We run a model-car team shop and sell spares for 1/8-scale buggies. We need a standard-size brushless servo that can do both steering and throttle.

1. Volume: 1,500 a year.
2. Mounting: it drops into a 41 x 20.5 mm chassis opening and fixes at four points on 48 x 10 mm, with standard 4.5 mm holes. The output axis lies on the long centre line, 10.2 mm from the middle of that pattern.
3. Room: at most 60 mm over the mounting ears, 31 mm below the mounting face and 18 mm above it.
4. Mass: at most 90 g without the horn.
5. Horn: standard 25-tooth spline, 5.9 mm across, with an M3 screw.
6. Torque: 4.12 N m for short times at 8.4 V. On a 20 mm horn this comes with a 206 N side pull on the output.
7. Holding: 1 N m without time limit.
8. Speed: 60 degrees in 0.09 s at 8.4 V, unloaded.
9. Travel: at least 60 degrees to each side of neutral. Mechanical end stops must take the rated torque.
10. Free play at the output: at most 0.5 degrees.
11. Supply: 6.0 to 8.4 V from the receiver, which gives 10 A for short times.
12. Connection: three-pin receiver plug at 2.54 mm pitch (ground, supply, pulse), on at least 230 mm of lead. Neutral is 1,520 microseconds, with up to 333 pulses a second.
13. Environment: -10 to +60 °C, with dust, mud and splashes. No immersion rating is needed.

Processes and suppliers are open.

## Design

Heights count from the servo's underside. Tooth forces are before losses.

**What the horn asks of the motor**

1. *Speed sets the ratio.* 60 degrees in 0.09 s is 111 rpm. A 16 x 15 mm brushless motor fits the width and turns at 4,200 rpm/V. At 8.4 V, less 5% for drag, that is 33,500 rpm, so at steady speed the ratio may be 301:1 at most. At 296:1 steady running alone would take 0.088 s, and running up the rotor 0.003 s more, which misses. I take 271:1.

2. *Torque sets the current.* With 74% gear efficiency assumed, 4.12 N m / (271 x 0.74) = 20.6 mN m, or 9.1 A. The circuit's 0.74 ohm would pass over 11 A at stall, so the controller limits it to 9.5 A. Rated torque puts 50 W into the 0.6 ohm winding, so the current folds back toward 2.5 A after some seconds. 2.5 A makes 3.8 W and holds 1.1 N m.

**Fitting 271:1 into a 20 mm body**

3. *Four spur stages.* The largest output wheel that fits has 42 teeth of module 0.4, which gives 4.2:1 on a 10-tooth pinion. Three stages would leave 8.0:1 for each of the other two. Even an 8-tooth pinion of module 0.3, my finest hob, then needs a 64-tooth wheel, 19.5 mm over its tips, and the chamber is 17.5 mm wide. Four stages of 8:47, 16:39, 10:45 and 10:42 fit.

4. *Folded onto three axes.* Gears on separate axes in one line need 35.2 mm from motor to output, and 51.8 mm with the motor's and last wheel's radii. The body has 39.5 mm. So the first and third gears share the middle axis, and the second lies over the motor.

5. *Face widths follow the force.* From output to motor, the teeth carry 490, 145, 37 and 13 N on faces of 5.4, 2.7, 1.4 and 1.1 mm. All gears are case-hardened 16MnCr5. I estimate 2,350 MPa on the last stage's flanks, against a static limit near 2,400.

6. *Solid pinions.* A 3 mm pin through the third pinion would leave 0.18 mm under its teeth. Instead, the second and third pinions carry their own journals in bronze bushes. A pin sizes the bushes after pressing, to 0.011 mm of play; 0.02 mm would add 0.1 degrees to the output's free play. The first gear runs on the third pinion's long journal. A hob can't run out against a larger wheel, so wheels are made separately and broached to grip the pinions' shortened teeth.

7. *A bridge over the motor pinion.* Held only by its top bush, the second gear could tilt by 0.011 mm in 2 mm, which moves its wheel by 0.06 mm. A bridge therefore holds a lower bush above the motor pinion. The wheel is shaped like a hat, to reach down round it.

8. *Backlash.* The last two wheels are cut 0.035 mm thin, which lets the centres close by 0.035 / (2 tan 20°) = 0.048 mm. I expect run-out, seats, cold and hardening growth to use up to 0.039. Teeth another 0.01 mm thinner would add 0.09 degrees of free play, so wheels and pinions of the last two stages are measured and paired, thick with thin, to +0 / -0.002 mm together.

**Holding a 206 N pull 6 mm above the bearing**

9. *Ball bearings at both ends.* The tooth load is 490 / cos 20° = 521 N, and the supports are 9.5 mm apart.
   - Upper: 206 x 15.7/9.5 + 521 x 1.6/9.5 = 428 N. A 686 bearing is rated 440 N static.
   - Lower: 206 x 6.2/9.5 + 521 x 7.9/9.5 = 568 N. One MR126 carries half of the pair's 590 N, so I stack two inside the output gear, on a hollow post.
   - Fits: the upper bearing is matched to its seat and the lower pair to the post, so that they slide on without play; 0.01 mm there would add 0.07 degrees of free play. All three are ordered with at most 0.010 mm of clearance inside, and I estimate that pressing into the gear takes 0.006 of it from the lower pair.

10. *One-piece output shaft.* Gear, stop tab and spline are one piece. The 5.3 mm neck, hollowed by the M3 thread, sees about 157 MPa in torsion.

11. *Stops at 90 degrees.* A tab on the gear meets the housing on 0.92 x 2.7 mm. At 7 mm radius, 4.12 N m presses there with 590 N, or 240 MPa.

**One case as frame, heat sink and splash guard**

12. *Milled 6061-T6.* Moulded plastic would be crushed at the stop and would trap the motor's heat. Steel would turn an estimated 33 g of case into 96 g and break the mass limit. At 1,500 a year, die-casting tools aren't worth having, since every seat needs milling anyway. Five grooves add over a third to the middle case's side surface.

13. *Three sections.* The gear housing, with the ears, is located on the middle case by a lip with 0.015 mm play on each side. The bottom cover closes the electronics. A 0.6 mm O-ring seals each joint, another O-ring seals the shaft, and a rubber grommet seals the lead.

**Position sensing and wiring**

14. A 5 kilohm potentiometer under the gear floor reads the output directly through the hollow post. Its split key is 2.04 mm thick and springs into a 2 mm slot, so the reading has no play.

15. The motor's pins solder straight into the board. The potentiometer has a short pigtail with a keyed plug. Three 22 AWG cores leave through the grommet. A silicone pad takes the transistors' heat to the cover.

**Making the pieces**

- Case sections: milled in two clampings each, then anodised. The housing's chamber and seats share one clamping.
- Gears: turned, hobbed and case-hardened. Journals are ground afterwards, and the last two stages paired by tooth thickness.
- Bridge: milled 7075-T6. Bushes: turned phosphor bronze.
- Board: four-layer FR4, with its components soldered on.
- Grommet: moulded NBR. Thermal pad and name plate: die-cut.
- Bought: motor, potentiometer, bearings, O-rings, screws, connectors and lead.

**Assembly and service**

1. Press in the bushes and size them, join pinions to wheels, and bond the motor pinion to its shaft.
2. Push the motor up into the middle case. Lay in the first gear, then screw bridge and motor together through the floor.
3. Add the second gear, then the output shaft with its lower bearings pressed in. The third gear goes in last, because its wheel lies over the output gear.
4. Fit upper bearing, shaft seal and housing, with four M2 screws.
5. Set output and sensor to neutral, and push the sensor in from below. Its key would also fit half a turn out.
6. Solder the lead to the board and plug the sensor in. Fit grommet and board, solder the motor pins, and close the cover.

For service, the four top screws open the gearbox. Taking out the first gear also frees the motor, and the motor pinion is replaced with the motor.

**Check against the brief**

- Volume: met; no process here needs more than 1,500 a year.
- Mounting: met once seated, with 4.5 mm holes on 48 x 10 mm, the output axis 10.2 mm from their middle, 0.75 mm free at each end and 0.25 mm at each side. The grommet's nose makes 41.1 mm, and the lead needs more, so the lead end goes in first, at a tilt.
- Room: met; 54.4 of 60 mm over the ears, 27.6 of 31 below the mounting face and 15.7 of 18 above.
- Mass: likely, but not shown; the specified mass is 74.2 g. My estimate by pieces is nearer 78 g, plus about 5 g for the lead and the board's components, or 83 of 90 g, so samples are to be weighed and the specified mass corrected.
- Horn: met; 25 teeth, 5.9 mm across, and an M3 thread 6 mm deep.
- Torque: not shown yet; efficiency and tooth life are to be tested. Rated torque takes 9.1 of the 9.5 A, so the gears must reach 74% x 9.1/9.5 = 71% efficiency. The upper bearing has only 3% in hand, the lower pair 4% if both share the load evenly, and the last stage's flanks 2%. The 9.5 A limit allows 4.3 N m, which overloads the bearings and the last stage's flanks by up to 2%, and more if the gears lose less. The limit must therefore be set by measured torque, to 4.12 N m. The lower pair's load sharing and the bending of the third pinion's teeth and journals must be worked out.
- Holding 1 N m: 1.1 N m by calculation, but for how long is open. 1 N m takes 2.2 A and heats the winding with 2.9 W; its temperature at +60 °C has to be worked out, then tested.
- Speed: 0.086 of 0.09 s from rest to rest by calculation, with 5% assumed for drag. More than about 10% would miss, so drag has to be measured. Steady speed makes 0.081 s, and running up the 3 g rotor adds 18.4 g mm² x 0.74 ohm / (2.27 mN m/A)² = 0.003 s. Stopping it at 9.5 A adds half of 18.4 g mm² x 3,510 rad/s / 21.6 mN m, or 0.002 s.
- Travel and stops: 90 degrees each side against 60, met. The stop takes rated torque, with 240 MPa against a yield strength of about 275, but running into it at full speed may mark the aluminium, so the controller must slow the output first.
- Free play: met by calculation only where the gears' centres are true, and with nothing in hand. I estimate 0.498 of 0.5 degrees: 0.325 in the teeth, 0.018 left over from pairing them, 0.121 in the bushes and 0.034 inside the output bearings, whose clearance comes to (0.010 x 1.6 + 0.004 x 7.9)/9.5 = 0.005 mm at the output gear's teeth. Where run-out or seats open the last stage's centres by 0.01 mm, its teeth gain 0.01 x 2 tan 20° = 0.007 mm of play, or 0.05 degrees, which misses. Thicker teeth could bind, so the last stage must also be matched to each case's measured centres, and its run-out limited. Free play and cold running are to be tested.
- Supply: met; the motor takes 9.5 A at most and the electronics 0.03, of 10 A.
- Connection: plug and lead met, with 2.54 mm pitch and about 265 mm against 230. Neutral at 1,520 microseconds and 333 pulses a second rest on the controller's program, still to be shown; pulse response is to be tested.
- Environment: NBR seals stand -10 to +60 °C, but keeping out dust, mud and splashes isn't proven; to be tested.

design.py (build123d, millimetres) builds the pieces and their assembly, and ends with product, the parts list, where each made piece names the folder of its shop programs. Its other words: bodies: what moves as one, the first standing still; joins: how the copies of a body hold; joints: a tree, each at 0 in the pose drawn; stops: copies that meet at the end of a range; couples: gears, screws, belts and cables; cables: drawn only; order: each copy with the way it comes from, and how far; show: about six seconds of the product at work; yearly: how many are made in a year; spec: the ratings, loads, sizes and flows of such a product; drives: what moves each axis; tools: tool points with their payload. Part 1 of 2:

FILE: design.py
"""Standard-size brushless RC servo: three-part aluminium case, four spur stages, 25-tooth output spline."""

import math
from typing import NamedTuple

from build123d import *


STANDING = (Align.CENTER, Align.CENTER, Align.MIN)
HANGING = (Align.CENTER, Align.CENTER, Align.MAX)


class Gear(NamedTuple):
    """A 20 degree involute spur gear."""
    module: float
    teeth: int
    shift: float
    backlash: float = 0
    addendum: float = 0.95

    @property
    def pitch_r(self):
        return self.module * self.teeth / 2

    @property
    def tip_r(self):
        return self.pitch_r + self.module * (self.addendum + self.shift)

    @property
    def root_r(self):
        return self.pitch_r - self.module * (1.25 - self.shift)


MOTOR_PINION, FIRST_WHEEL = Gear(0.3, 8, 0.5, addendum=0.9), Gear(0.3, 47, -0.5, 0.03)
FIRST_PINION, SECOND_WHEEL = Gear(0.3, 16, 0.6), Gear(0.3, 39, -0.6, 0.02)
# In the last two stages the backlash is the least: wheels and pinions are paired so that tooth thickness is held to +0 / -0.002 for both together.
SECOND_PINION, THIRD_WHEEL = Gear(0.3, 10, 0.45), Gear(0.3, 45, -0.45, 0.035)
THIRD_PINION, OUTPUT_WHEEL = Gear(0.4, 10, 0.45), Gear(0.4, 42, -0.45, 0.035)

# Axes, upright on the long centre plane
OUTPUT_X = 10.2
MIDDLE_X = OUTPUT_X - OUTPUT_WHEEL.pitch_r - THIRD_PINION.pitch_r
MOTOR_X = MIDDLE_X - FIRST_WHEEL.pitch_r - MOTOR_PINION.pitch_r
TRAVEL = 90  # to each side of neutral

# Case outside. The three sections share one datum, the middle of the servo's underside.
LENGTH, WIDTH, CORNER_R = 39.5, 20, 1
COVER_Z, SEAM_Z, SHOULDER_Z, DECK_Z, BOSS_Z, TIP_Z = 2.8, 23, 35, 37.2, 39.3, 43.3
EDGE, LEAD_IN, FINE_LEAD_IN = 0.3, 0.3, 0.15
PAD_H, PAD_SIZE, BAND_X, BAND_W = 0.4, 4.3, 3.2, 3.5
GROOVES, GROOVE_Z, GROOVE_PITCH, GROOVE_W, GROOVE_DEPTH, GROOVE_R = 5, 7.4, 3.15, 1.5, 0.8, 1.5
EAR_SPAN, EAR_Z, EAR_T, EAR_SLOT_W, EAR_SLOT_R = 54.4, 27.6, 2.4, 3, 0.5
EAR_EDGE, EAR_EDGE_X = 0.25, 21.4
MOUNT_PITCH, MOUNT_D = (48, 10), 4.5  # standard servo mounting pattern
DECK_X, DECK_W, DECK_R, DECK_CHAMFER = -15.7, 17.6, 3.2, 1.4
BOSS_D, BOSS_CHAMFER, BOSS_HOLE_D = 12.5, 1.2, 6.3
LABEL_X, LABEL_SIZE, LABEL_R, LABEL_T, LABEL_DEPTH, LABEL_GAP = -5.3, (16, 13.2), 1.1, 0.25, 0.3, 0.1

# Case screws
SCREW_PITCH = (35.2, 15.4)
TOP_SCREW_D, TOP_SCREW_L, TOP_HEAD_D, TOP_HEAD_H = 2, 14, 3.5, 1.6
TOP_CLEAR_D, TOP_SINK_D, SINK_DEPTH = 2.2, 3.7, 1.7
SMALL_SCREW_D, SMALL_CLEAR_D, BOTTOM_SCREW_L, BOTTOM_SINK_D, INNER_SCREW_L = 1.6, 1.8, 5, 3.2, 4
THREAD_PITCH = {1.6: 0.35, 2: 0.4, 3: 0.5}
CASE_THREAD_DEPTH, CASE_DRILL_DEPTH = 4.7, 6

# Case inside: every joint follows a stadium whose ends are centred at +-OUTPUT_X
CAVITY_R, LIP_PLAY, LIP_INNER_R, LIP_Z, LOW_LIP_X, LOW_LIP_Z = 8.75, 0.015, 7.4, 25, 5, 24.15
FLOOR_Z, CAVITY_Z, CEILING_Z, UPPER_CAVITY_R, MOUTH_LEAD_IN = 20.65, 30.1, 33.2, 8, 0.2
DECK_POCKET_X, DECK_POCKET_Y, DECK_POCKET_W, DECK_POCKET_Z = (-12, 1.5), 5.4, 4, 35.9
SEAL_CORD, SEAL_GROOVE_W, SEAL_GROOVE_DEPTH, COVER_GROOVE_W = 0.6, 0.75, 0.45, 1
SEAL_SEAT_R = CAVITY_R - LIP_PLAY - SEAL_GROOVE_DEPTH
RECESS_R, LEDGE_Z, COVER_FLOOR_Z, COVER_POCKET_R = 8.1, 3.65, 1.2, 7.3
COVER_LIP_X, COVER_LIP_Z, COVER_LIP_PLAY = 16.1, 3.25, 0.03
SENSOR_ROOM_R, SENSOR_Z = 7.5, 17.6
NOTCH_W, NOTCH_Z = 6, 6.7

# Motor
MOTOR_D, MOTOR_L, MOTOR_Z, MOTOR_BORE_D = 16, 15, 18.9, 16.1
MOTOR_BOSS_D, MOTOR_BOSS_H, MOTOR_BOSS_PLAY, MOTOR_SCREW_PITCH = 6, 0.8, 0.03, 10
MOTOR_SHAFT_D, MOTOR_END_T, ROTOR_D, AIR_GAP = 1.2, 2.5, 7, 0.2
PHASE_PINS = [(-1.5, 3.8 * k) for k in (-1, 0, 1)]
HALL_PINS = [(5.6, 1.27 * k) for k in (-2, -1, 0, 1, 2)]
PHASE_PIN_D, HALL_PIN_D, PIN_HOLE_PLAY, MOTOR_PIN_L = 0.8, 0.4, 0.2, 1.5

# Bushes, as bore and seat, and the bridge over the motor pinion.
# Pressing closes a bush by 0.009, which would leave its ground journal only 0.002 of play; a sizing pin then opens it again.
SMALL_BUSH, LARGE_BUSH, BUSH_L, BUSH_FLANGE_W, BUSH_FLANGE_T, BUSH_SEAT_DEPTH = (2, 3.5), (3, 4.5), 1.7, 0.5, 0.3, 2.3
BUSH_PRESS, BEARING_PRESS, BOND_PLAY, JOURNAL_PLAY, THRUST_PLAY = 0.02, 0.01, 0.03, 0.011, 0.05
BRIDGE_Z, BRIDGE_D, BRIDGE_H, BRIDGE_ROOM_D, BRIDGE_ROOM_H = 19.9, 6.6, 5.6, 4.4, 2.55
FOOT_L, FOOT_W, FOOT_T, FOOT_PLAY, FOOT_FILLET, BRIDGE_WINDOW_R, BRIDGE_CLEAR_D = 14, 4, 1, 0.02, 2.1, 7.45, 8

# Gear stack: underside and face width or length of each piece. With all thrust play taken up, gears pass each other by 0.2 or more, except at the first pinion's hub.
MOTOR_PINION_Z, MOTOR_PINION_L = 20.1, 2.15
FIRST_FACE, FIRST_PINION_L, FIRST_HUB_D, FIRST_HUB_H, FIRST_BORE_D = 1.1, 2.95, 4, 0.3, 3.02
SECOND_Z, SECOND_FACE, CROWN_D, CROWN_H, CROWN_ROOM_D, CROWN_ROOM_H = 22.45, 1.4, 8.6, 5.5, 7, 3.5
THIRD_FACE, JOURNAL_L, JOURNAL_FILLET = 2.7, 1.95, 0.15
FIRST_STUB, SECOND_STUB, THIRD_STUB, STUB_PRESS = (5.3, 4.6), (3.5, 2.7), (4.5, 3.5), 0.02  # outside and inside of the pressed teeth
FIRST_Z = FLOOR_Z + BUSH_FLANGE_T + THRUST_PLAY
STACK_TOP_Z = CEILING_Z - BUSH_FLANGE_T - THRUST_PLAY
SECOND_PINION_Z = BRIDGE_Z + BRIDGE_H + BUSH_FLANGE_T
SECOND_PINION_L, SECOND_STUB_L = STACK_TOP_Z - SECOND_PINION_Z, SECOND_Z + CROWN_H - SECOND_PINION_Z
THIRD_PINION_Z, THIRD_Z = FIRST_Z + FIRST_PINION_L + FIRST_HUB_H + THRUST_PLAY, STACK_TOP_Z - THIRD_FACE
THIRD_PINION_L, LONG_JOURNAL_L = STACK_TOP_Z - THIRD_PINION_Z, THIRD_PINION_Z - FIRST_Z + JOURNAL_L
SMALL_JOURNAL_D, LARGE_JOURNAL_D = SMALL_BUSH[0] - JOURNAL_PLAY, LARGE_BUSH[0] - JOURNAL_PLAY

# Output shaft and what it runs in
OUTPUT_Z, SKIRT_D, SKIRT_H, OUTPUT_FACE = 22.45, 14.4, 1.9, 5.4
COLLAR_D, COLLAR_FILLET, NECK_D, NECK_Z, END_PLAY = 6.6, 0.5, 5.3, 37.3, 0.1
SPLINE_D, SPLINE_TEETH, SPLINE_L, SPLINE_ROOT_D, SPLINE_ANGLE, SPLINE_CHAMFER = 5.9, 25, 4.3, 5.4, 90, 0.4  # 25T servo horn
HORN_SCREW_D, HORN_THREAD_DEPTH, HORN_DRILL_DEPTH = 3, 6, 8  # M3 horn screw
# At 4.12 N m on a 20 mm horn, the 686 carries up to 430 N (static rating 440) and the pair of MR126 up to 570 N (590).
UPPER_BEARING, LOWER_BEARING, LOWER_BEARINGS = (6, 13, 3.5), (6, 12, 3), 2
RACE_T, BEARING_RELIEF, UPPER_RELIEF_D, BEARING_WAY_D = 0.55, 0.2, 9, 13.4
POST_D, POST_FLAT, POST_Z, POST_HOLE_D = 7, 3.1, 28.35, 3.2
SHAFT_SEAL_CORD, SHAFT_SEAL_GROOVE_D, SHAFT_SEAL_Z, SHAFT_SEAL_GROOVE_W = 1, 7, 38.1, 1.2
STOP_TAB_R, STOP_TAB_W, STOP_TAB_Z, STOP_TAB_FILLET = 7.6, 3, 32.8, 2
STOP_ROOM_R, STOP_FACE_R, STOP_SLOT_W = 7.9, 7.45, 2.5
# Upper seat and post are matched to their bearings, which slide on without play.
UPPER_SEAT_D, LOWER_SEAT_D, POST_JOURNAL_D = UPPER_BEARING[1], LOWER_BEARING[1] - BEARING_PRESS, LOWER_BEARING[0]
LOWER_SEAT_DEPTH, OUTPUT_TOP = LOWER_BEARINGS * LOWER_BEARING[2], SKIRT_H + OUTPUT_FACE
STOP_SLOT_X = (STOP_SLOT_W - STOP_TAB_W) / 2
KEY_T, KEY_SLIT, KEY_TAPER, KEY_SLOT_W, KEY_SLOT_L, KEY_SLOT_DEPTH = 2.04, (0.5, 7), (0.3, 0.7), 2, 4, 8.7

# Potentiometer, and its pigtail to a JST SH plug
POT_D, POT_H, POT_PILOT_D, POT_PILOT_H, POT_PILOT_PLAY, POT_SHAFT_D = 11, 4.5, 5, 1.5, 0.05, 3
POT_LUG_R, POT_LUG_ANGLE, POT_LUG_W, POT_LUG_T, POT_KEY_Z, POT_TIP_Z = 7.2, 135, 3.4, 1.2, 28.4, 30.9
POT_TAG_PITCH, POT_TAG_Y, POT_TAG_L = 2, 4, 1.5
SOCKET_AT, SOCKET_SIZE, SOCKET_PITCH, SENSOR_PLUG_HEAD, SENSOR_PLUG_BLADE = (3.4, 4.4), (5, 2.9, 4.25), 1, (4, 2.8, 2.05), (4, 1.8, 2.95)
SENSOR_PLUG_KEY, SENSOR_PLUG_GRIP = 0.4, 0.02
SENSOR_WIRE_D, SENSOR_BEND_R, SENSOR_LOOP_Y, SENSOR_LOOP_Z = 0.55, 2.2, -3, (6.6, 12.2)  # 32 AWG

# Board, thermal pad, grommet and lead
BOARD_T, BOARD_R, BOARD_ENDS_X = 0.8, 7.9, (-15.9, 15.4)
BOARD_Z = LEDGE_Z - BOARD_T
LEAD_PADS = [(13, 2.3 * k) for k in (-1, 0, 1)]
THERMAL_PAD_X, THERMAL_PAD_SIZE, THERMAL_PAD_T, THERMAL_PAD_R = -10, (11, 11), 1.2, 2  # under the transistors
GROMMET_W, GROMMET_TOP_Z, GROMMET_FLANGE_T, GROMMET_NOSE_L, GROMMET_NOSE_R = 8, 7.4, 0.9, 1.6, 0.8
GROMMET_OVERSIZE, GROMMET_STEP_H, PASSAGE_H = 1.12, 0.6, 1.1
WIRE_D, WIRE_PITCH, LEAD_Z = 1.25, 1.3, 4.8  # 22 AWG
LEAD_BEND_R, LOOP_R = 6, 10
PLUG_SIZE, PLUG_PITCH, PLUG_KEY, PLUG_AT = (14, 7.9, 2.6), 2.54, 0.6, (18, 28)  # JR receiver plug
LOOP_AT = (LENGTH / 2 + GROMMET_NOSE_L + LEAD_BEND_R + LOOP_R, PLUG_AT[1] + LOOP_R)


def polar(radius, degrees):
    return radius * math.cos(math.radians(degrees)), radius * math.sin(math.radians(degrees))


def level(z):
    return Plane.XY.offset(z)


def half_tooth(gear, radius):
    """Half the angle that a tooth fills at a radius, in degrees."""
    pressure = math.radians(20)
    roll = math.acos(min(gear.pitch_r * math.cos(pressure) / radius, 1))
    thickness = math.pi / 2 + 2 * gear.shift * math.tan(pressure) - gear.backlash / gear.module
    return math.degrees(thickness / gear.teeth + math.tan(pressure) - pressure - math.tan(roll) + roll)


def tooth_gaps(gear, phase=0.0):
    """The gaps between a gear's teeth; a tooth points along +x, or phase pitches past it."""
    radii = [gear.root_r + (gear.tip_r + 0.02 - gear.root_r) * k / 5 for k in range(6)]
    pitch = 360 / gear.teeth
    near = [polar(r, half_tooth(gear, r)) for r in radii]
    far = [polar(r, pitch - half_tooth(gear, r)) for r in radii]
    with BuildSketch(mode=Mode.PRIVATE) as gap:
        with BuildLine():
            Spline(*near)
            Polyline(near[-1], polar(gear.tip_r + 0.5, pitch / 2), far[-1])
            Spline(*far)
            ThreePointArc(far[0], polar(gear.root_r, pitch / 2), near[0])
        make_face()
    return [gap.face().rotate(Axis.Z, pitch * (k + phase)) for k in range(gear.teeth)]


def socket_outline(pinion, stub_d, socket_d):
    """The broached hole that grips a pinion's shortened teeth."""
    tight = pinion._replace(backlash=STUB_PRESS)
    radii = [socket_d / 2 - 0.05, (socket_d + stub_d) / 4, stub_d / 2, stub_d / 2 + 0.1]
    flank = [(r, half_tooth(tight, r)) for r in radii]
    with BuildSketch(mode=Mode.PRIVATE) as socket:
        with PolarLocations(0, pinion.teeth):
            Polygon(*[polar(r, -a) for r, a in flank], *[polar(r, a) for r, a in reversed(flank)], align=None)
        Circle(socket_d / 2)
        Circle((stub_d - STUB_PRESS) / 2, mode=Mode.INTERSECT)
    return socket.sketch


def spline_points():
    """The corners of the spline's V teeth, which fill half the pitch at half their depth; the blank's diameter tops them."""
    pitch, flank, root_r = 360 / SPLINE_TEETH, math.radians(SPLINE_ANGLE / 2), SPLINE_ROOT_D / 2
    apex_r = (SPLINE_D + SPLINE_ROOT_D) / 4 * math.sin(flank + math.radians(pitch / 4)) / math.sin(flank)
    foot = math.degrees(math.asin(apex_r * math.sin(flank) / root_r) - flank)
    return [polar(r, pitch * k + a) for k in range(SPLINE_TEETH) for r, a in ((root_r, -foot), (apex_r, 0), (root_r, foot))]


def stadium(radius):
    """The outline of the case joints."""
    with BuildSketch(mode=Mode.PRIVATE) as outline:
        SlotCenterToCenter(2 * OUTPUT_X, 2 * radius)
    return outline.sketch


def body_outline():
    with BuildSketch(mode=Mode.PRIVATE) as outline:
        RectangleRounded(LENGTH, WIDTH, CORNER_R)
    return outline.sketch


def ear_outline():
    with BuildSketch(mode=Mode.PRIVATE) as ears:
        RectangleRounded(EAR_SPAN, WIDTH, CORNER_R)
        with GridLocations(*MOUNT_PITCH, 2, 2):
            Circle(MOUNT_D / 2, mode=Mode.SUBTRACT)
        with GridLocations(EAR_SPAN, MOUNT_PITCH[1], 2, 2):
            Rectangle(EAR_SPAN - MOUNT_PITCH[0], EAR_SLOT_W, mode=Mode.SUBTRACT)
        mouths = [v for v in ears.vertices() if abs(v.X) > EAR_SPAN / 2 - 0.01 and abs(v.Y) < WIDTH / 2 - CORNER_R - 0.01]
        fillet(mouths, EAR_SLOT_R)
    return ears.sketch


def deck_outline():
    with BuildSketch(mode=Mode.PRIVATE) as outline:
        with Locations((DECK_X, 0)):
            Rectangle(OUTPUT_X - DECK_X, DECK_W, align=(Align.MIN, Align.CENTER))
        fillet(outline.vertices().group_by(Axis.X)[0], DECK_R)
        with Locations((OUTPUT_X, 0)):
            Circle(DECK_W / 2)
    return outline.sketch


def pads_outline():
    """What the bottom cover stands on: four corner pads and a band across."""
    with BuildSketch(mode=Mode.PRIVATE) as pads:
        with GridLocations(LENGTH, WIDTH, 2, 2):
            RectangleRounded(2 * PAD_SIZE, 2 * PAD_SIZE, CORNER_R)
        with Locations((BAND_X, 0)):
            Rectangle(BAND_W, WIDTH + 2)
    return pads.sketch


def post_outline():
    """The bearing post, with a flat that clears the first wheel."""
    with BuildSketch(mode=Mode.PRIVATE) as post:
        with Locations((OUTPUT_X, 0)):
            Circle(POST_D / 2)
        with Locations((OUTPUT_X - POST_FLAT, 0)):
            Rectangle(POST_D, POST_D, align=(Align.MAX, Align.CENTER), mode=Mode.SUBTRACT)
    return post.sketch


def rim(part, z, radius, x=0.0):
    """The circular edges of a radius at a height."""
    circles = part.edges().filter_by(GeomType.CIRCLE)
    return [e for e in circles if abs(e.radius - radius) < 1e-4 and (e.arc_center - Vector(x, 0, z)).length < 1e-4]


def face_at(part, z):
    """The largest level face at a height."""
    return part.faces().filter_by(Plane.XY).filter_by_position(Axis.Z, z - 1e-4, z + 1e-4).sort_by(SortBy.AREA)[-1]


def tapped_hole(d, thread_depth, drill_depth):
    """A blind tapped hole that points down from the origin, with its drill point."""
    core_r = (d - THREAD_PITCH[d]) / 2
    point = core_r / math.tan(math.radians(70))
    with BuildPart(mode=Mode.PRIVATE) as hole:
        with BuildSketch(Plane.XZ):
            Polygon((0, 0), (0, -drill_depth), (core_r, point - drill_depth), (core_r, -thread_depth), (d / 2, -thread_depth), (d / 2, 0), align=None)
        revolve(axis=Axis.Z)
    return hole.part


def make_gear_housing():
    bearing_top = CEILING_Z + UPPER_BEARING[2]
    with BuildPart() as housing:
        # ears, with their upper edges broken toward the tips
        with BuildSketch(level(EAR_Z)):
            add(ear_outline())
        extrude(amount=EAR_T)
        chamfer(face_at(housing, EAR_Z + EAR_T).edges(), EAR_EDGE)
        with Locations((0, 0, EAR_Z)):
            Box(2 * EAR_EDGE_X, WIDTH, EAR_T, align=STANDING)
        # body, deck and boss
        with BuildSketch(level(SEAM_Z)):
            add(body_outline())
        extrude(amount=SHOULDER_Z - SEAM_Z)
        chamfer(face_at(housing, SHOULDER_Z).edges(), EAR_EDGE)
        with BuildSketch(level(SHOULDER_Z)):
            add(deck_outline())
        extrude(amount=DECK_Z - SHOULDER_Z)
        chamfer(face_at(housing, DECK_Z).edges(), DECK_CHAMFER)
        with Locations((OUTPUT_X, 0, DECK_Z)):
            Cylinder(BOSS_D / 2, BOSS_Z - DECK_Z, align=STANDING)
        chamfer(face_at(housing, BOSS_Z).edges(), BOSS_CHAMFER)
        with BuildSketch(level(DECK_Z)):
            with Locations((LABEL_X, 0)):
                RectangleRounded(*LABEL_SIZE, LABEL_R)
        extrude(amount=-LABEL_DEPTH, mode=Mode.SUBTRACT)
        # gear chamber
        with BuildSketch(level(SEAM_Z)):
            add(stadium(CAVITY_R))
        extrude(amount=CAVITY_Z - SEAM_Z, mode=Mode.SUBTRACT)
        chamfer(face_at(housing, SEAM_Z).inner_wires()[0].edges(), MOUTH_LEAD_IN)
        with BuildSketch(level(CAVITY_Z)):
            with Locations(((MIDDLE_X - OUTPUT_X) / 2, 0)):
                SlotCenterToCenter(MIDDLE_X + OUTPUT_X, 2 * UPPER_CAVITY_R)
            with Locations((OUTPUT_X, 0)):
                Circle(BEARING_WAY_D / 2)
        extrude(amount=CEILING_Z - CAVITY_Z, mode=Mode.SUBTRACT)
        # pockets under the deck, beside the rib that holds the bushes
        with BuildSketch(level(CEILING_Z)):
            with Locations((sum(DECK_POCKET_X) / 2, 0)), GridLocations(0, 2 * DECK_POCKET_Y, 1, 2):
                SlotCenterToCenter(DECK_POCKET_X[1] - DECK_POCKET_X[0], DECK_POCKET_W)
        extrude(amount=DECK_POCKET_Z - CEILING_Z, mode=Mode.SUBTRACT)
        # room for the stop tab, whose flanks meet the slot's wall at each end of the travel
        with BuildSketch(level(CAVITY_Z)):
            with Locations((OUTPUT_X, 0)):
                Circle(STOP_ROOM_R)
                Rectangle(WIDTH, WIDTH, align=(Align.MAX, Align.CENTER), mode=Mode.SUBTRACT)
            with Locations((OUTPUT_X + STOP_SLOT_X, 0)):
                SlotCenterToCenter(2 * STOP_FACE_R, STOP_SLOT_W, rotation=TRAVEL)
        extrude(amount=CEILING_Z - CAVITY_Z, mode=Mode.SUBTRACT)
        # bearing seat, relief for the inner ring and seal groove
        with Locations((OUTPUT_X, 0, CEILING_Z)):
            Cylinder(UPPER_SEAT_D / 2, bearing_top - CEILING_Z, align=STANDING, mode=Mode.SUBTRACT)
            Cylinder(UPPER_RELIEF_D / 2, bearing_top + BEARING_RELIEF - CEILING_Z, align=STANDING, mode=Mode.SUBTRACT)
            Cylinder(SHAFT_SEAL_GROOVE_D / 2, SHAFT_SEAL_Z + SHAFT_SEAL_GROOVE_W / 2 - CEILING_Z, align=STANDING, mode=Mode.SUBTRACT)
            Cylinder(BOSS_HOLE_D / 2, BOSS_Z - CEILING_Z, align=STANDING, mode=Mode.SUBTRACT)
            Cone(UPPER_SEAT_D / 2 + FINE_LEAD_IN, UPPER_SEAT_D / 2, FINE_LEAD_IN, align=STANDING, mode=Mode.SUBTRACT)
        chamfer(rim(housing, bearing_top + BEARING_RELIEF, SHAFT_SEAL_GROOVE_D / 2, OUTPUT_X), FINE_LEAD_IN)
        # bush seats
        for x, (_, seat_d) in ((MOTOR_X, SMALL_BUSH), (MIDDLE_X, LARGE_BUSH)):
            with Locations((x, 0, CEILING_Z)):
                Cylinder(seat_d / 2, BUSH_SEAT_DEPTH, align=STANDING, mode=Mode.SUBTRACT)
            chamfer(rim(housing, CEILING_Z, seat_d / 2, x), FINE_LEAD_IN)
        with Locations((0, 0, SHOULDER_Z)), GridLocations(*SCREW_PITCH, 2, 2):
            Cylinder(TOP_SINK_D / 2, SINK_DEPTH, align=HANGING, mode=Mode.SUBTRACT)
            Cylinder(TOP_CLEAR_D / 2, SHOULDER_Z - SEAM_Z, align=HANGING, mode=Mode.SUBTRACT)
    return housing.part


def make_middle_case():
    lug_x, lug_y = polar(POT_LUG_R, POT_LUG_ANGLE)
    with BuildPart() as case:
        with BuildSketch(level(COVER_Z)):
            add(body_outline())
        extrude(amount=SEAM_Z - COVER_Z)
        # cooling grooves
        with BuildSketch(*[level(GROOVE_Z + GROOVE_PITCH * k) for k in range(GROOVES)]):
            Rectangle(LENGTH + 2, WIDTH + 2)
            RectangleRounded(LENGTH - 2 * GROOVE_DEPTH, WIDTH - 2 * GROOVE_DEPTH, GROOVE_R, mode=Mode.SUBTRACT)
        extrude(amount=GROOVE_W, mode=Mode.SUBTRACT)
        # locating lip with its seal groove, and the gear floor
        with BuildSketch(level(SEAM_Z)):
            add(stadium(SEAL_SEAT_R))
        extrude(amount=SEAL_GROOVE_W)
        with BuildSketch(level(SEAM_Z + SEAL_GROOVE_W)):
            add(stadium(CAVITY_R - LIP_PLAY))
        extrude(amount=LIP_Z - SEAM_Z - SEAL_GROOVE_W)
        chamfer(face_at(case, LIP_Z).edges(), LEAD_IN)
        with BuildSketch(level(FLOOR_Z)):
            add(stadium(LIP_INNER_R))
        extrude(amount=LIP_Z - FLOOR_Z, mode=Mode.SUBTRACT)
        # the lip is lower under the output gear
        with Locations((LOW_LIP_X, 0, LOW_LIP_Z)):
            Box(LENGTH, WIDTH, LIP_Z - LOW_LIP_Z, align=(Align.MIN, Align.CENTER, Align.MIN), mode=Mode.SUBTRACT)
        # post for the lower bearings
        with BuildSketch(level(FLOOR_Z)):
            add(post_outline())
        extrude(amount=OUTPUT_Z - FLOOR_Z)
        with Locations((OUTPUT_X, 0, OUTPUT_Z)):
            Cylinder(POST_JOURNAL_D / 2, POST_Z - OUTPUT_Z, align=STANDING)
        chamfer(face_at(case, POST_Z).edges(), LEAD_IN)
        # seats of the bridge and the bush
        with BuildSketch(level(FLOOR_Z)):
            with Locations((MOTOR_X, 0)):
                SlotOverall(FOOT_L, FOOT_W, rotation=90)
                Circle(BRIDGE_CLEAR_D / 2)
        extrude(amount=BRIDGE_Z - FLOOR_Z, mode=Mode.SUBTRACT)
        with Locations((MIDDLE_X, 0, FLOOR_Z)):
            Cylinder(LARGE_BUSH[1] / 2, FLOOR_Z - SENSOR_Z, align=HANGING, mode=Mode.SUBTRACT)
        chamfer(rim(case, FLOOR_Z, LARGE_BUSH[1] / 2, MIDDLE_X), FINE_LEAD_IN)
        # board recess, motor bore, sensor room and lead notch
        with BuildSketch(level(COVER_Z)):
            add(stadium(RECESS_R))
        extrude(amount=LEDGE_Z - COVER_Z, mode=Mode.SUBTRACT)
        with BuildSketch(level(COVER_Z)):
            with Locations(((MOTOR_X + OUTPUT_X) / 2, 0)):
                SlotCenterToCenter(OUTPUT_X - MOTOR_X, 2 * SENSOR_ROOM_R)
        extrude(amount=SENSOR_Z - COVER_Z, mode=Mode.SUBTRACT)
        with Locations((MOTOR_X, 0, COVER_Z)):
            Cylinder(MOTOR_BORE_D / 2, MOTOR_Z - COVER_Z, align=STANDING, mode=Mode.SUBTRACT)
            Cylinder(MOTOR_BOSS_D / 2, FLOOR_Z - COVER_Z, align=STANDING, mode=Mode.SUBTRACT)
            with GridLocations(0, MOTOR_SCREW_PITCH, 1, 2):
                Cylinder(SMALL_CLEAR_D / 2, FLOOR_Z - COVER_Z, align=STANDING, mode=Mode.SUBTRACT)
        with Locations((OUTPUT_X, 0, SENSOR_Z)):
            Cylinder(POT_PILOT_D / 2, POT_PILOT_H + BEARING_RELIEF, align=STANDING, mode=Mode.SUBTRACT)
            Cylinder(POST_HOLE_D / 2, POST_Z - SENSOR_Z, align=STANDING, mode=Mode.SUBTRACT)
            with Locations((lug_x, lug_y)):
                Cylinder(SMALL_SCREW_D / 2, FLOOR_Z - SENSOR_Z, align=STANDING, mode=Mode.SUBTRACT)
        with Locations((LENGTH / 2, 0, COVER_Z)):
            Box(NOTCH_W, NOTCH_W, NOTCH_Z - COVER_Z, align=STANDING, mode=Mode.SUBTRACT)
        # threads of the case screws
        with Locations((0, 0, SEAM_Z)), GridLocations(*SCREW_PITCH, 2, 2):
            add(tapped_hole(TOP_SCREW_D, CASE_THREAD_DEPTH, CASE_DRILL_DEPTH), mode=Mode.SUBTRACT)
        with Locations((0, 0, COVER_Z)), GridLocations(*SCREW_PITCH, 2, 2):
            add(tapped_hole(SMALL_SCREW_D, CASE_THREAD_DEPTH, CASE_DRILL_DEPTH), rotation=(180, 0, 0), mode=Mode.SUBTRACT)
    return case.part


def make_bottom_cover():
    lip_r = RECESS_R - COVER_LIP_PLAY
    with BuildPart() as cover:
        with BuildSketch():
            add(body_outline())
        extrude(amount=COVER_Z)
        chamfer(face_at(cover, 0).edges(), EDGE)
        with BuildSketch():
            Rectangle(LENGTH + 1, WIDTH + 1)
            add(pads_outline(), mode=Mode.SUBTRACT)
        extrude(amount=PAD_H, mode=Mode.SUBTRACT)
        # seal groove, locating lip and pocket
        with BuildSketch(level(COVER_Z)):
            add(stadium(lip_r + COVER_GROOVE_W))
        extrude(amount=-SEAL_GROOVE_DEPTH, mode=Mode.SUBTRACT)
        with BuildSketch(level(COVER_LIP_Z)):
            add(stadium(lip_r))
        extrude(amount=COVER_FLOOR_Z - COVER_LIP_Z)
        chamfer(face_at(cover, COVER_LIP_Z).edges(), FINE_LEAD_IN)
        with BuildSketch(level(COVER_LIP_Z)):
            add(stadium(COVER_POCKET_R))
        extrude(amount=COVER_FLOOR_Z - COVER_LIP_Z, mode=Mode.SUBTRACT)
        # the lip stands at the two ends only, and the board lies between them
        with Locations((0, 0, COVER_Z)):
            Box(2 * COVER_LIP_X, WIDTH, COVER_LIP_Z - COVER_Z, align=STANDING, mode=Mode.SUBTRACT)
        with GridLocations(*SCREW_PITCH, 2, 2):
            Cylinder(BOTTOM_SINK_D / 2, SINK_DEPTH, align=STANDING, mode=Mode.SUBTRACT)
            Cylinder(SMALL_CLEAR_D / 2, COVER_Z, align=STANDING, mode=Mode.SUBTRACT)
    return cover.part


def make_name_plate():
    with BuildPart() as plate:
        with BuildSketch():
            RectangleRounded(*(size - 2 * LABEL_GAP for size in LABEL_SIZE), LABEL_R - LABEL_GAP)
        extrude(amount=LABEL_T)
    return plate.part


def make_output_shaft():
    tip, journal, neck = TIP_Z - OUTPUT_Z, CEILING_Z - OUTPUT_Z, NECK_Z - OUTPUT_Z
    with BuildPart() as shaft:
        # gear blank and the stop tab on it
        with Locations((0, 0, SKIRT_H)):
            Cylinder(OUTPUT_WHEEL.tip_r, OUTPUT_FACE, align=STANDING)
        with BuildSketch(level(OUTPUT_TOP)) as tab:
            Circle(COLLAR_D / 2)
            Rectangle(OUTPUT_WHEEL.root_r, STOP_TAB_W, align=(Align.MIN, Align.CENTER))
            fillet([v for v in tab.vertices() if 1 < v.X < COLLAR_D / 2], STOP_TAB_FILLET)
        extrude(amount=STOP_TAB_Z - OUTPUT_Z - OUTPUT_TOP)
        fillet(face_at(shaft, OUTPUT_TOP).inner_wires()[0].edges(), COLLAR_FILLET)
        with BuildSketch(level(OUTPUT_TOP)):
            Circle(OUTPUT_WHEEL.tip_r + 1)
            Circle(STOP_TAB_R, mode=Mode.SUBTRACT)
        extrude(amount=journal, mode=Mode.SUBTRACT)
        # teeth, skirt, collar, journal and the neck that the seal runs on
        chamfer(rim(shaft, SKIRT_H, OUTPUT_WHEEL.tip_r) + rim(shaft, OUTPUT_TOP, OUTPUT_WHEEL.tip_r), FINE_LEAD_IN)
        extrude(tooth_gaps(OUTPUT_WHEEL, 0.5), OUTPUT_TOP, dir=(0, 0, 1), mode=Mode.SUBTRACT)
        Cylinder(SKIRT_D / 2, SKIRT_H, align=STANDING)
        chamfer(rim(shaft, 0, SKIRT_D / 2), FINE_LEAD_IN)
        Cylinder(COLLAR_D / 2, journal - END_PLAY, align=STANDING)
        Cylinder(UPPER_BEARING[0] / 2, neck, align=STANDING)
        chamfer(rim(shaft, neck, UPPER_BEARING[0] / 2), LEAD_IN)
        Cylinder(NECK_D / 2, tip - SPLINE_L, align=STANDING)
        # spline and the thread of the horn screw
        with Locations((0, 0, tip)):
            Cylinder(SPLINE_D / 2, SPLINE_L, align=HANGING)
        chamfer(rim(shaft, tip, SPLINE_D / 2), SPLINE_CHAMFER)
        with BuildSketch(level(tip)):
            Circle(SPLINE_D)
            Polygon(*spline_points(), align=None, mode=Mode.SUBTRACT)
        extrude(amount=-SPLINE_L, mode=Mode.SUBTRACT)
        with Locations((0, 0, tip)):
            add(tapped_hole(HORN_SCREW_D, HORN_THREAD_DEPTH, HORN_DRILL_DEPTH), mode=Mode.SUBTRACT)
        chamfer(rim(shaft, tip, HORN_SCREW_D / 2), FINE_LEAD_IN)
        # seat of the lower bearings, and the sensor's slot with its lead-in
        Cylinder(LOWER_SEAT_D / 2, LOWER_SEAT_DEPTH, align=STANDING, mode=Mode.SUBTRACT)
        chamfer(rim(shaft, 0, LOWER_SEAT_D / 2), LEAD_IN)
        Cylinder(LOWER_BEARING[1] / 2 - RACE_T, LOWER_SEAT_DEPTH + BEARING_RELIEF, align=STANDING, mode=Mode.SUBTRACT)
        with BuildSketch():
            SlotOverall(KEY_SLOT_L, KEY_SLOT_W)
        extrude(amount=KEY_SLOT_DEPTH, mode=Mode.SUBTRACT)
        chamfer(face_at(shaft, LOWER_SEAT_DEPTH + BEARING_RELIEF).inner_wires()[0].edges(), LEAD_IN)
    return shaft.part


def pinion(gear, length, stub_d=None, stub=None):
    """A pinion's teeth; between the heights in stub they are turned down to press into a wheel."""
    with BuildPart(mode=Mode.PRIVATE) as teeth:
        Cylinder(gear.tip_r, length, align=STANDING)
        if stub:
            with BuildSketch(level(stub[0])):
                Circle(gear.tip_r + 1)
                Circle(stub_d / 2, mode=Mode.SUBTRACT)
            extrude(amount=stub[1] - stub[0], mode=Mode.SUBTRACT)
        chamfer([*face_at(teeth, 0).edges(), *face_at(teeth, length).edges()], FINE_LEAD_IN)
        extrude(tooth_gaps(gear), length, dir=(0, 0, 1), mode=Mode.SUBTRACT)
    return teeth.part


def pinion_shaft(teeth, length, journal_d, below):
    """A pinion cut on its shaft: the teeth stand on z = 0, between two journals."""
    with BuildPart() as shaft:
        add(teeth)
        with Locations((0, 0, -below)):
            Cylinder(journal_d / 2, below + length + JOURNAL_L, align=STANDING)
        fillet(rim(shaft, 0, journal_d / 2) + rim(shaft, length, journal_d / 2), JOURNAL_FILLET)
        chamfer(rim(shaft, -below, journal_d / 2) + rim(shaft, length + JOURNAL_L, journal_d / 2), FINE_LEAD_IN)
    return shaft.part


def make_motor_pinion():
    with BuildPart() as piece:
        add(pinion(MOTOR_PINION, MOTOR_PINION_L))
        Hole((MOTOR_SHAFT_D + BOND_PLAY) / 2)
    return piece.part


def make_first_pinion():
    """Runs on the third pinion's long journal; its hub keeps that pinion's teeth off the second wheel."""
    top = FIRST_PINION_L + FIRST_HUB_H
    with BuildPart() as piece:
        add(pinion(FIRST_PINION, FIRST_PINION_L, FIRST_STUB[0], (0, FIRST_FACE)))
        Cylinder(FIRST_HUB_D / 2, top, align=STANDING)
        Hole(FIRST_BORE_D / 2)
        chamfer(rim(piece, top, FIRST_BORE_D / 2), FINE_LEAD_IN)
    return piece.part


def make_second_pinion():
    teeth = pinion(SECOND_PINION, SECOND_PINION_L, SECOND_STUB[0], (0, SECOND_STUB_L))
    return pinion_shaft(teeth, SECOND_PINION_L, SMALL_JOURNAL_D, JOURNAL_L)


def make_third_pinion():
    teeth = pinion(THIRD_PINION, THIRD_PINION_L, THIRD_STUB[0], (THIRD_PINION_L - THIRD_FACE, THIRD_PINION_L))
    return pinion_shaft(teeth, THIRD_PINION_L, LARGE_JOURNAL_D, LONG_JOURNAL_L)


def flat_wheel(gear, face, its_pinion, stub):
    with BuildPart() as wheel:
        Cylinder(gear.tip_r, face, align=STANDING)
        Hole(stub[1] / 2)
        chamfer(wheel.edges().filter_by(GeomType.CIRCLE), FINE_LEAD_IN)
        extrude(tooth_gaps(gear), face, dir=(0, 0, 1), mode=Mode.SUBTRACT)
        with BuildSketch():
            add(socket_outline(its_pinion, *stub))
        extrude(amount=face, mode=Mode.SUBTRACT)
    return wheel.part


def make_first_wheel():
    return flat_wheel(FIRST_WHEEL, FIRST_FACE, FIRST_PINION, FIRST_STUB)


def make_third_wheel():
    return flat_wheel(THIRD_WHEEL, THIRD_FACE, THIRD_PINION, THIRD_STUB)


def make_second_wheel():
    """Shaped like a hat: the brim carries the teeth and the crown covers the bridge."""
    with BuildPart() as wheel:
        Cylinder(SECOND_WHEEL.tip_r, SECOND_FACE, align=STANDING)
        chamfer(wheel.edges().filter_by(GeomType.CIRCLE), FINE_LEAD_IN)
        extrude(tooth_gaps(SECOND_WHEEL, 0.5), SECOND_FACE, dir=(0, 0, 1), mode=Mode.SUBTRACT)  # a gap faces the first pinion
        Cylinder(CROWN_D / 2, CROWN_H, align=STANDING)
        chamfer(face_at(wheel, CROWN_H).edges(), LEAD_IN)
        Cylinder(CROWN_ROOM_D / 2, CROWN_ROOM_H, align=STANDING, mode=Mode.SUBTRACT)
        chamfer(rim(wheel, 0, CROWN_ROOM_D / 2), LEAD_IN)
        Hole(SECOND_STUB[1] / 2)
        chamfer(rim(wheel, CROWN_H, SECOND_STUB[1] / 2), FINE_LEAD_IN)
        with BuildSketch():
            add(socket_outline(SECOND_PINION, *SECOND_STUB))
        extrude(amount=CROWN_H, mode=Mode.SUBTRACT)
    return wheel.part


def foot_outline():
    with BuildSketch(mode=Mode.PRIVATE) as foot:
        SlotOverall(FOOT_L - FOOT_PLAY, FOOT_W - FOOT_PLAY, rotation=90)
        Circle(BRIDGE_D / 2)
        fillet([v for v in foot.vertices() if 1 < abs(v.Y) < BRIDGE_D / 2], FOOT_FILLET)
    return foot.sketch


def make_bridge():
    """Holds the second pinion's lower bush over the motor pinion; the first wheel reaches in through its window."""
    with BuildPart() as bridge:
        with BuildSketch():
            add(foot_outline())
        extrude(amount=FOOT_T)
        Cylinder(BRIDGE_D / 2, BRIDGE_H, align=STANDING)
        chamfer(face_at(bridge, BRIDGE_H).edges(), LEAD_IN)
        with BuildSketch():
            Circle(BRIDGE_ROOM_D / 2)
            with Locations((MIDDLE_X - MOTOR_X, 0)):
                Circle(BRIDGE_WINDOW_R)
        extrude(amount=BRIDGE_ROOM_H, mode=Mode.SUBTRACT)
        Hole(SMALL_BUSH[1] / 2)
        chamfer(rim(bridge, BRIDGE_H, SMALL_BUSH[1] / 2), FINE_LEAD_IN)
        with GridLocations(0, MOTOR_SCREW_PITCH, 1, 2):
            Hole(SMALL_CLEAR_D / 2)
    return bridge.part


def flanged_bush(bore_d, seat_d):
    """The flange stands on z = 0 and takes the gears' end thrust."""
    with BuildPart() as bush:
        Cylinder((seat_d + BUSH_PRESS) / 2, BUSH_L, align=HANGING)
        chamfer(face_at(bush, -BUSH_L).edges(), FINE_LEAD_IN)
        Cylinder(seat_d / 2 + BUSH_FLANGE_W, BUSH_FLANGE_T, align=STANDING)
        Hole(bore_d / 2)
        chamfer(rim(bush, BUSH_FLANGE_T, bore_d / 2), FINE_LEAD_IN)
    return bush.part


def make_bush():
    return flanged_bush(*SMALL_BUSH)


def make_large_bush():
    return flanged_bush(*LARGE_BUSH)


def make_board():
    with BuildPart() as board:
        with BuildSketch():
            add(stadium(BOARD_R))
            with Locations((sum(BOARD_ENDS_X) / 2, 0)):
                Rectangle(BOARD_ENDS_X[1] - BOARD_ENDS_X[0], WIDTH, mode=Mode.INTERSECT)
            for pins, d in ((PHASE_PINS, PHASE_PIN_D), (HALL_PINS, HALL_PIN_D)):
                with Locations((MOTOR_X, 0)), Locations(*pins):
                    Circle((d + PIN_HOLE_PLAY) / 2, mode=Mode.SUBTRACT)
        extrude(amount=BOARD_T)
    return board.part


def make_thermal_pad():
    with BuildPart() as pad:
        with BuildSketch():
            RectangleRounded(*THERMAL_PAD_SIZE, THERMAL_PAD_R)
        extrude(amount=THERMAL_PAD_T)
    return pad.part


def lead_passage():
    """The three cores' way through the grommet, in its own frame; it is lower than they are thick, and grips them."""
    with BuildPart(mode=Mode.PRIVATE) as passage:
        with BuildSketch(Plane.YZ):
            with Locations((0, LEAD_Z - COVER_Z)):
                SlotCenterToCenter(2 * WIRE_PITCH, PASSAGE_H)
        extrude(amount=WIDTH / 2, both=True)
    return passage.part


def make_grommet():
    """Slides up into the notch, where the cover squeezes it; its origin is the notch's outer lower edge."""
    axis_x, inner_r = OUTPUT_X - LENGTH / 2, SENSOR_ROOM_R - GROMMET_FLANGE_T
    with BuildPart() as grommet:
        with BuildSketch():
            Rectangle(-axis_x, NOTCH_W * GROMMET_OVERSIZE, align=(Align.MAX, Align.CENTER))
            with Locations((axis_x, 0)):
                Circle(inner_r, mode=Mode.SUBTRACT)
        extrude(amount=(NOTCH_Z - COVER_Z) * GROMMET_OVERSIZE)
        with BuildSketch():
            with Locations((axis_x, 0)):
                Circle(SENSOR_ROOM_R)
                Circle(inner_r, mode=Mode.SUBTRACT)
            Rectangle(-axis_x, GROMMET_W, align=(Align.MAX, Align.CENTER), mode=Mode.INTERSECT)
        extrude(amount=GROMMET_TOP_Z - COVER_Z)
        with Locations((axis_x, 0)):
            Cylinder(RECESS_R, GROMMET_STEP_H, align=STANDING, mode=Mode.SUBTRACT)
        with BuildSketch() as nose:
            Rectangle(GROMMET_NOSE_L, GROMMET_W, align=(Align.MIN, Align.CENTER))
            fillet(nose.vertices().group_by(Axis.X)[-1], GROMMET_NOSE_R)
        extrude(amount=GROMMET_TOP_Z - COVER_Z)
        add(lead_passage(), mode=Mode.SUBTRACT)
    return grommet.part


# Bought parts

def make_motor_stator():
    """Can, windings and Hall sensors as one steel solid with its solder pins, the front face at z = 0"""
    with BuildPart() as stator:
        Cylinder(MOTOR_D / 2, MOTOR_L, align=HANGING)
        Cylinder((MOTOR_BOSS_D - MOTOR_BOSS_PLAY) / 2, MOTOR_BOSS_H, align=STANDING)
        chamfer(rim(stator, 0, MOTOR_D / 2) + rim(stator, MOTOR_BOSS_H, (MOTOR_BOSS_D - MOTOR_BOSS_PLAY) / 2), LEAD_IN)
        with Locations((0, 0, -MOTOR_END_T)):
            Cylinder(ROTOR_D / 2 + AIR_GAP, MOTOR_L - 2 * MOTOR_END_T, align=HANGING, mode=Mode.SUBTRACT)
        with Locations((0, 0, MOTOR_BOSS_H)):
            Cylinder((MOTOR_SHAFT_D + JOURNAL_PLAY) / 2, MOTOR_L + MOTOR_BOSS_H, align=HANGING, mode=Mode.SUBTRACT)
        with GridLocations(0, MOTOR_SCREW_PITCH, 1, 2):
            Cylinder(SMALL_SCREW_D / 2, MOTOR_END_T, align=HANGING, mode=Mode.SUBTRACT)
        for pins, d in ((PHASE_PINS, PHASE_PIN_D), (HALL_PINS, HALL_PIN_D)):
            with Locations((0, 0, -MOTOR_L)), Locations(*pins):
                Cylinder(d / 2, MOTOR_PIN_L, align=HANGING)
    return stator.part


def make_motor_rotor():
    """Four-pole magnet on its shaft."""
    shaft_tip = MOTOR_PINION_Z + MOTOR_PINION_L - MOTOR_Z
    with BuildPart() as rotor:
        with Locations((0, 0, shaft_tip)):
            Cylinder(MOTOR_SHAFT_D / 2, shaft_tip + MOTOR_L, align=HANGING)
        chamfer(face_at(rotor, shaft_tip).edges(), FINE_LEAD_IN)
        with Locations((0, 0, -MOTOR_L / 2)):
            Cylinder(ROTOR_D / 2, MOTOR_L - 2 * MOTOR_END_T - AIR_GAP)
    return rotor.part


def make_pot_case():
    """Track, pilot, screw lug and three solder tags; the mounting face is z = 0."""
    lug = polar(POT_LUG_R, POT_LUG_ANGLE)
    with BuildPart() as case:
        Cylinder(POT_D / 2, POT_H, align=HANGING)
        Cylinder((POT_PILOT_D - POT_PILOT_PLAY) / 2, POT_PILOT_H, align=STANDING)
        chamfer(face_at(case, POT_PILOT_H).edges(), LEAD_IN)
        with BuildSketch():
            SlotCenterPoint((lug[0] / 2, lug[1] / 2), lug, POT_LUG_W)
            with Locations(lug):
                Circle(SMALL_CLEAR_D / 2, mode=Mode.SUBTRACT)
        extrude(amount=-POT_LUG_T)
        with Locations((0, 0, POT_PILOT_H)):
            Cylinder((POT_SHAFT_D + POT_PILOT_PLAY) / 2, POT_PILOT_H + POT_H - 1, align=HANGING, mode=Mode.SUBTRACT)
        with Locations((0, 0, -POT_H / 2)):
            Cylinder(POT_D / 2 - 1, 1.1, mode=Mode.SUBTRACT)
        with Locations((0, POT_TAG_Y, -POT_H)), GridLocations(POT_TAG_PITCH, 0, 3, 1):
            Box(1, 0.4, POT_TAG_L, align=HANGING)
    return case.part

def make_pot_wiper():
    """Wiper disc and the split shaft, whose two tapered flats spring into the output gear's slot without play."""
    tip, key, (taper, taper_l) = POT_TIP_Z - SENSOR_Z, POT_KEY_Z - SENSOR_Z, KEY_TAPER
    with BuildPart() as wiper:
        with Locations((0, 0, tip)):
            Cylinder(POT_SHAFT_D / 2, tip + POT_H - 1.2, align=HANGING)
        chamfer(face_at(wiper, tip).edges(), LEAD_IN)
        with BuildSketch(Plane.YZ):
            Polygon((KEY_T / 2, key), (POT_SHAFT_D, key), (POT_SHAFT_D, tip), (KEY_T / 2 - taper, tip), (KEY_T / 2, tip - taper_l), align=None)
            mirror(about=Plane.YZ)
        extrude(amount=POT_SHAFT_D, both=True, mode=Mode.SUBTRACT)
        with Locations((0, 0, tip)):
            Box(POT_SHAFT_D + 1, *KEY_SLIT, align=HANGING, mode=Mode.SUBTRACT)
        with Locations((0, 0, -POT_H / 2)):
            Cylinder(POT_D / 2 - 1.2, 1)
    return wiper.part


def blade_outline(grow):
    """The section of the sensor plug's blade, which two bevels key."""
    with BuildSketch(mode=Mode.PRIVATE) as blade:
        Rectangle(SENSOR_PLUG_BLADE[0] + grow, SENSOR_PLUG_BLADE[1] + grow)
        chamfer(blade.vertices().group_by(Axis.Y)[-1], SENSOR_PLUG_KEY)
    return blade.sketch


def make_sensor_socket():
    """The shroud without its three contacts"""
    with BuildPart() as socket:
        Box(*SOCKET_SIZE, align=STANDING)
        with BuildSketch(level(SOCKET_SIZE[2])):
            add(blade_outline(-SENSOR_PLUG_GRIP))
        extrude(amount=-SENSOR_PLUG_BLADE[2], mode=Mode.SUBTRACT)
        chamfer(face_at(socket, SOCKET_SIZE[2]).inner_wires()[0].edges(), FINE_LEAD_IN)
    return socket.part


def make_sensor_plug():
    """The head stands on z = 0, and the three wires enter its top."""
    with BuildPart() as plug:
        with BuildSketch():
            add(blade_outline(0))
        extrude(amount=-SENSOR_PLUG_BLADE[2])
        chamfer(face_at(plug, -SENSOR_PLUG_BLADE[2]).edges(), FINE_LEAD_IN)
        Box(*SENSOR_PLUG_HEAD, align=STANDING)
        with Locations((0, 0, SENSOR_PLUG_HEAD[2])), GridLocations(SOCKET_PITCH, 0, 3, 1):
            Box(0.7, 1, 1.5, align=HANGING, mode=Mode.SUBTRACT)
    return plug.part


def make_inner_ring(bore, outside, width):
    with BuildPart() as ring:
        Cylinder(bore / 2 + RACE_T, width, align=STANDING)
        Hole(bore / 2)
        chamfer(rim(ring, 0, bore / 2) + rim(ring, width, bore / 2), 0.1)
    return ring.part


def make_outer_ring(bore, outside, width):
    """Balls and cage are one solid with the ring"""
    with BuildPart() as ring:
        Cylinder(outside / 2, width, align=STANDING)
        chamfer(ring.edges().filter_by(GeomType.CIRCLE), 0.1)
        Hole(bore / 2 + RACE_T + 0.02)
        with Locations((0, 0, 0), (0, 0, width)):
            Cylinder(outside / 2 - RACE_T, 2 * BEARING_RELIEF, mode=Mode.SUBTRACT)
    return ring.part


def make_socket_screw(d, length, head_d, head_h):
    with BuildPart() as screw:
        Cylinder(head_d / 2, head_h, align=STANDING)
        Cylinder(d / 2, length, align=HANGING)
        fillet(rim(screw, head_h, head_d / 2), d / 5)
        chamfer(rim(screw, -length, d / 2), d / 10)
        with BuildSketch(level(head_h)):
            RegularPolygon(0.75, 6, major_radius=False)
        extrude(amount=-0.9, mode=Mode.SUBTRACT)
    return screw.part


def make_pan_screw():
    head_d, head_h = 3.2, 1.3
    with BuildPart() as screw:
        Cylinder(head_d / 2, head_h, align=STANDING)
        fillet(rim(screw, head_h, head_d / 2), 0.7)
        Cylinder(SMALL_SCREW_D / 2, INNER_SCREW_L, align=HANGING)
        chamfer(rim(screw, -INNER_SCREW_L, SMALL_SCREW_D / 2), 0.2)
        with BuildSketch(level(head_h)):
            Rectangle(1.6, 0.4)
            Rectangle(0.4, 1.6)
        extrude(amount=-0.75, mode=Mode.SUBTRACT)
    return screw.part


def make_case_seal():
    """An O-ring as it lies in either case joint."""
    radius = SEAL_SEAT_R + SEAL_CORD / 2
    with BuildPart() as seal:
        with BuildSketch(Plane.YZ):
            with Locations((radius, 0)):
                Circle(SEAL_CORD / 2)
        sweep(path=stadium(radius).wire())
    return seal.part


def make_shaft_seal():
    with BuildPart() as seal:
        Torus((5 + SHAFT_SEAL_CORD) / 2, SHAFT_SEAL_CORD / 2)
    return seal.part


def make_plug():
    """Three sockets in a housing that two bevels key; the lead enters at x = 0."""
    length, _, height = PLUG_SIZE
    with BuildPart() as plug:
        Box(*PLUG_SIZE, align=(Align.MAX, Align.CENTER, Align.MIN))
        chamfer(plug.edges().filter_by(Axis.X).group_by(Axis.Z)[-1], PLUG_KEY)
        with GridLocations(0, PLUG_PITCH, 1, 3):
            with Locations((-length, 0, height / 2)):
                Box(12, 0.9, 0.9, mode=Mode.SUBTRACT)
            with Locations((0, 0, height / 2)):
                Box(3, 1.7, 1.7, mode=Mode.SUBTRACT)
            with Locations((-length / 2, 0, height)):
                Box(3, 1.4, 0.6, mode=Mode.SUBTRACT)
    return plug.part


def lead_core(k, name):
    """One core of the lead: from its pad through the grommet, round the end of the case and in a loop to the plug."""
    pad_x, pad_y = LEAD_PADS[k + 1]
    (plug_x, plug_y), (loop_x, loop_y) = PLUG_AT, LOOP_AT
    nose_x, low, side = LENGTH / 2 + GROMMET_NOSE_L, PLUG_SIZE[2] / 2, WIRE_PITCH * k
    way = [((pad_x, pad_y, LEDGE_Z + WIRE_D / 2), (1, 0, 0)),
           ((OUTPUT_X + SENSOR_ROOM_R - GROMMET_FLANGE_T, side, LEAD_Z), (1, 0, 0)),
           ((nose_x, side, LEAD_Z), (1, 0, 0)),
           ((nose_x + LEAD_BEND_R - side, LEAD_BEND_R, LEAD_Z), (0, 1, 0)),
           ((nose_x + LEAD_BEND_R - side, plug_y, LEAD_Z), (0, 1, 0)),
           ((nose_x + LEAD_BEND_R - side, loop_y, LEAD_Z), (0, 1, 0)),
           ((loop_x, loop_y + LOOP_R + side, LEAD_Z - 1), (1, 0, -0.1)),
           ((loop_x + LOOP_R + side, loop_y, low + 1), (0, -1, -0.1)),
           ((loop_x, plug_y - side, low), (-1, 0, 0)),
           ((plug_x + 9, plug_y - side, low), (-1, 0, 0)),
           ((plug_x - 1.5, plug_y - PLUG_PITCH * k, low), (-1, 0, 0))]
    return {"name": name, "d": WIRE_D, "finish": "black plastic", "through": [["case", list(at), list(heading)] for at, heading in way]}


def sensor_wire(k, name, finish):
    """From a tag of the potentiometer to the plug, in a 30 mm loop that lets it be plugged in with the board outside the case."""
    (socket_x, socket_y), (low, high), bend = SOCKET_AT, SENSOR_LOOP_Z, SENSOR_BEND_R
    tag_x, loop_x, plug_x = OUTPUT_X + POT_TAG_PITCH * k, OUTPUT_X + SOCKET_PITCH * k, socket_x + SOCKET_PITCH * k
    plug_top, back_x = LEDGE_Z + SOCKET_SIZE[2] + SENSOR_PLUG_HEAD[2], (loop_x + plug_x) / 2
    way = [((tag_x, POT_TAG_Y, SENSOR_Z - POT_H - POT_TAG_L), (0, 0, -1)),
           ((tag_x, POT_TAG_Y, low + bend), (0, 0, -1)),
           ((tag_x, POT_TAG_Y - bend, low), (0, -1, 0)),
           ((loop_x, SENSOR_LOOP_Y, low), (-0.3, -1, 0)),
           (((loop_x + back_x) / 2, SENSOR_LOOP_Y - (high - low) / 2, (low + high) / 2), (-0.4, 0, 1)),
           ((back_x, SENSOR_LOOP_Y, high), (-0.5, 1, 0)),
           ((plug_x, socket_y - bend, high), (0, 1, 0)),
           ((plug_x, socket_y, plug_top), (0, 0, -1))]
    return {"name": name, "d": SENSOR_WIRE_D, "finish": finish, "through": [["case", list(at), list(heading)] for at, heading in way]}


if __name__ == "__main__":
    bush, large_bush, case_seal, pan_screw = make_bush(), make_large_bush(), make_case_seal(), make_pan_screw()
    lower_inner, lower_outer = make_inner_ring(*LOWER_BEARING), make_outer_ring(*LOWER_BEARING)
    lower_places = [Location((OUTPUT_X, 0, OUTPUT_Z + LOWER_BEARING[2] * k)) for k in range(LOWER_BEARINGS)]
    top_screw = make_socket_screw(TOP_SCREW_D, TOP_SCREW_L, TOP_HEAD_D, TOP_HEAD_H)
    bottom_screw = make_socket_screw(SMALL_SCREW_D, BOTTOM_SCREW_L, 3, 1.6)
    corners = [place.position for place in GridLocations(*SCREW_PITCH, 2, 2)]
    lug_x, lug_y = polar(POT_LUG_R, POT_LUG_ANGLE)
    flipped = (180, 0, 0)
    assembly = Compound(children=[
        Location() * make_middle_case(),  # Middle case-1
        Location() * make_gear_housing(),  # Gear housing-1
        Location() * make_bottom_cover(),  # Bottom cover-1
        Location((LABEL_X, 0, DECK_Z - LABEL_DEPTH)) * make_name_plate(),  # Name plate-1
        Location((OUTPUT_X, 0, OUTPUT_Z)) * make_output_shaft(),  # Output shaft-1
        Location((OUTPUT_X, 0, CEILING_Z)) * make_inner_ring(*UPPER_BEARING),  # Upper bearing inner ring-1
        Location((OUTPUT_X, 0, CEILING_Z)) * make_outer_ring(*UPPER_BEARING),  # Upper bearing outer ring-1
        *[place * lower_inner for place in lower_places],  # Lower bearing inner ring
        *[place * lower_outer for place in lower_places],  # Lower bearing outer ring
        Location((OUTPUT_X, 0, SHAFT_SEAL_Z)) * make_shaft_seal(),  # Shaft seal-1
        Location((MIDDLE_X, 0, THIRD_PINION_Z)) * make_third_pinion(),  # Third pinion-1
        Location((MIDDLE_X, 0, THIRD_Z)) * make_third_wheel(),  # Third wheel-1
        Location((MOTOR_X, 0, SECOND_PINION_Z)) * make_second_pinion(),  # Second pinion-1
        Location((MOTOR_X, 0, SECOND_Z)) * make_second_wheel(),  # Second wheel-1
        Location((MIDDLE_X, 0, FIRST_Z)) * make_first_pinion(),  # First pinion-1
        Location((MIDDLE_X, 0, FIRST_Z)) * make_first_wheel(),  # First wheel-1
        Location((MOTOR_X, 0, MOTOR_PINION_Z)) * make_motor_pinion(),  # Motor pinion-1
        Location((MIDDLE_X, 0, FLOOR_Z)) * large_bush,  # Large bush-1
        Location((MIDDLE_X, 0, CEILING_Z), flipped) * large_bush,  # Large bush-2
        Location((MOTOR_X, 0, BRIDGE_Z + BRIDGE_H)) * bush,  # Bush-1
        Location((MOTOR_X, 0, CEILING_Z), flipped) * bush,  # Bush-2
        Location((MOTOR_X, 0, BRIDGE_Z)) * make_bridge(),  # Bridge-1
        Location((MOTOR_X, 0, MOTOR_Z)) * make_motor_stator(),  # Motor stator-1
        Location((MOTOR_X, 0, MOTOR_Z)) * make_motor_rotor(),  # Motor rotor-1
        *[Location((MOTOR_X, side * MOTOR_SCREW_PITCH / 2, BRIDGE_Z + FOOT_T)) * pan_screw for side in (-1, 1)],  # Pan screw
        Location((OUTPUT_X, 0, SENSOR_Z)) * make_pot_case(),  # Potentiometer case-1
        Location((OUTPUT_X, 0, SENSOR_Z)) * make_pot_wiper(),  # Potentiometer wiper-1
        Location((OUTPUT_X + lug_x, lug_y, SENSOR_Z - POT_LUG_T), flipped) * pan_screw,  # Pan screw-3
        Location((0, 0, BOARD_Z)) * make_board(),  # Board-1
        Location((*SOCKET_AT, LEDGE_Z)) * make_sensor_socket(),  # Sensor socket-1
        Location((*SOCKET_AT, LEDGE_Z + SOCKET_SIZE[2])) * make_sensor_plug(),  # Sensor plug-1
        Location((THERMAL_PAD_X, 0, COVER_FLOOR_Z)) * make_thermal_pad(),  # Thermal pad-1
        Location((LENGTH / 2, 0, COVER_Z)) * make_grommet(),  # Grommet-1
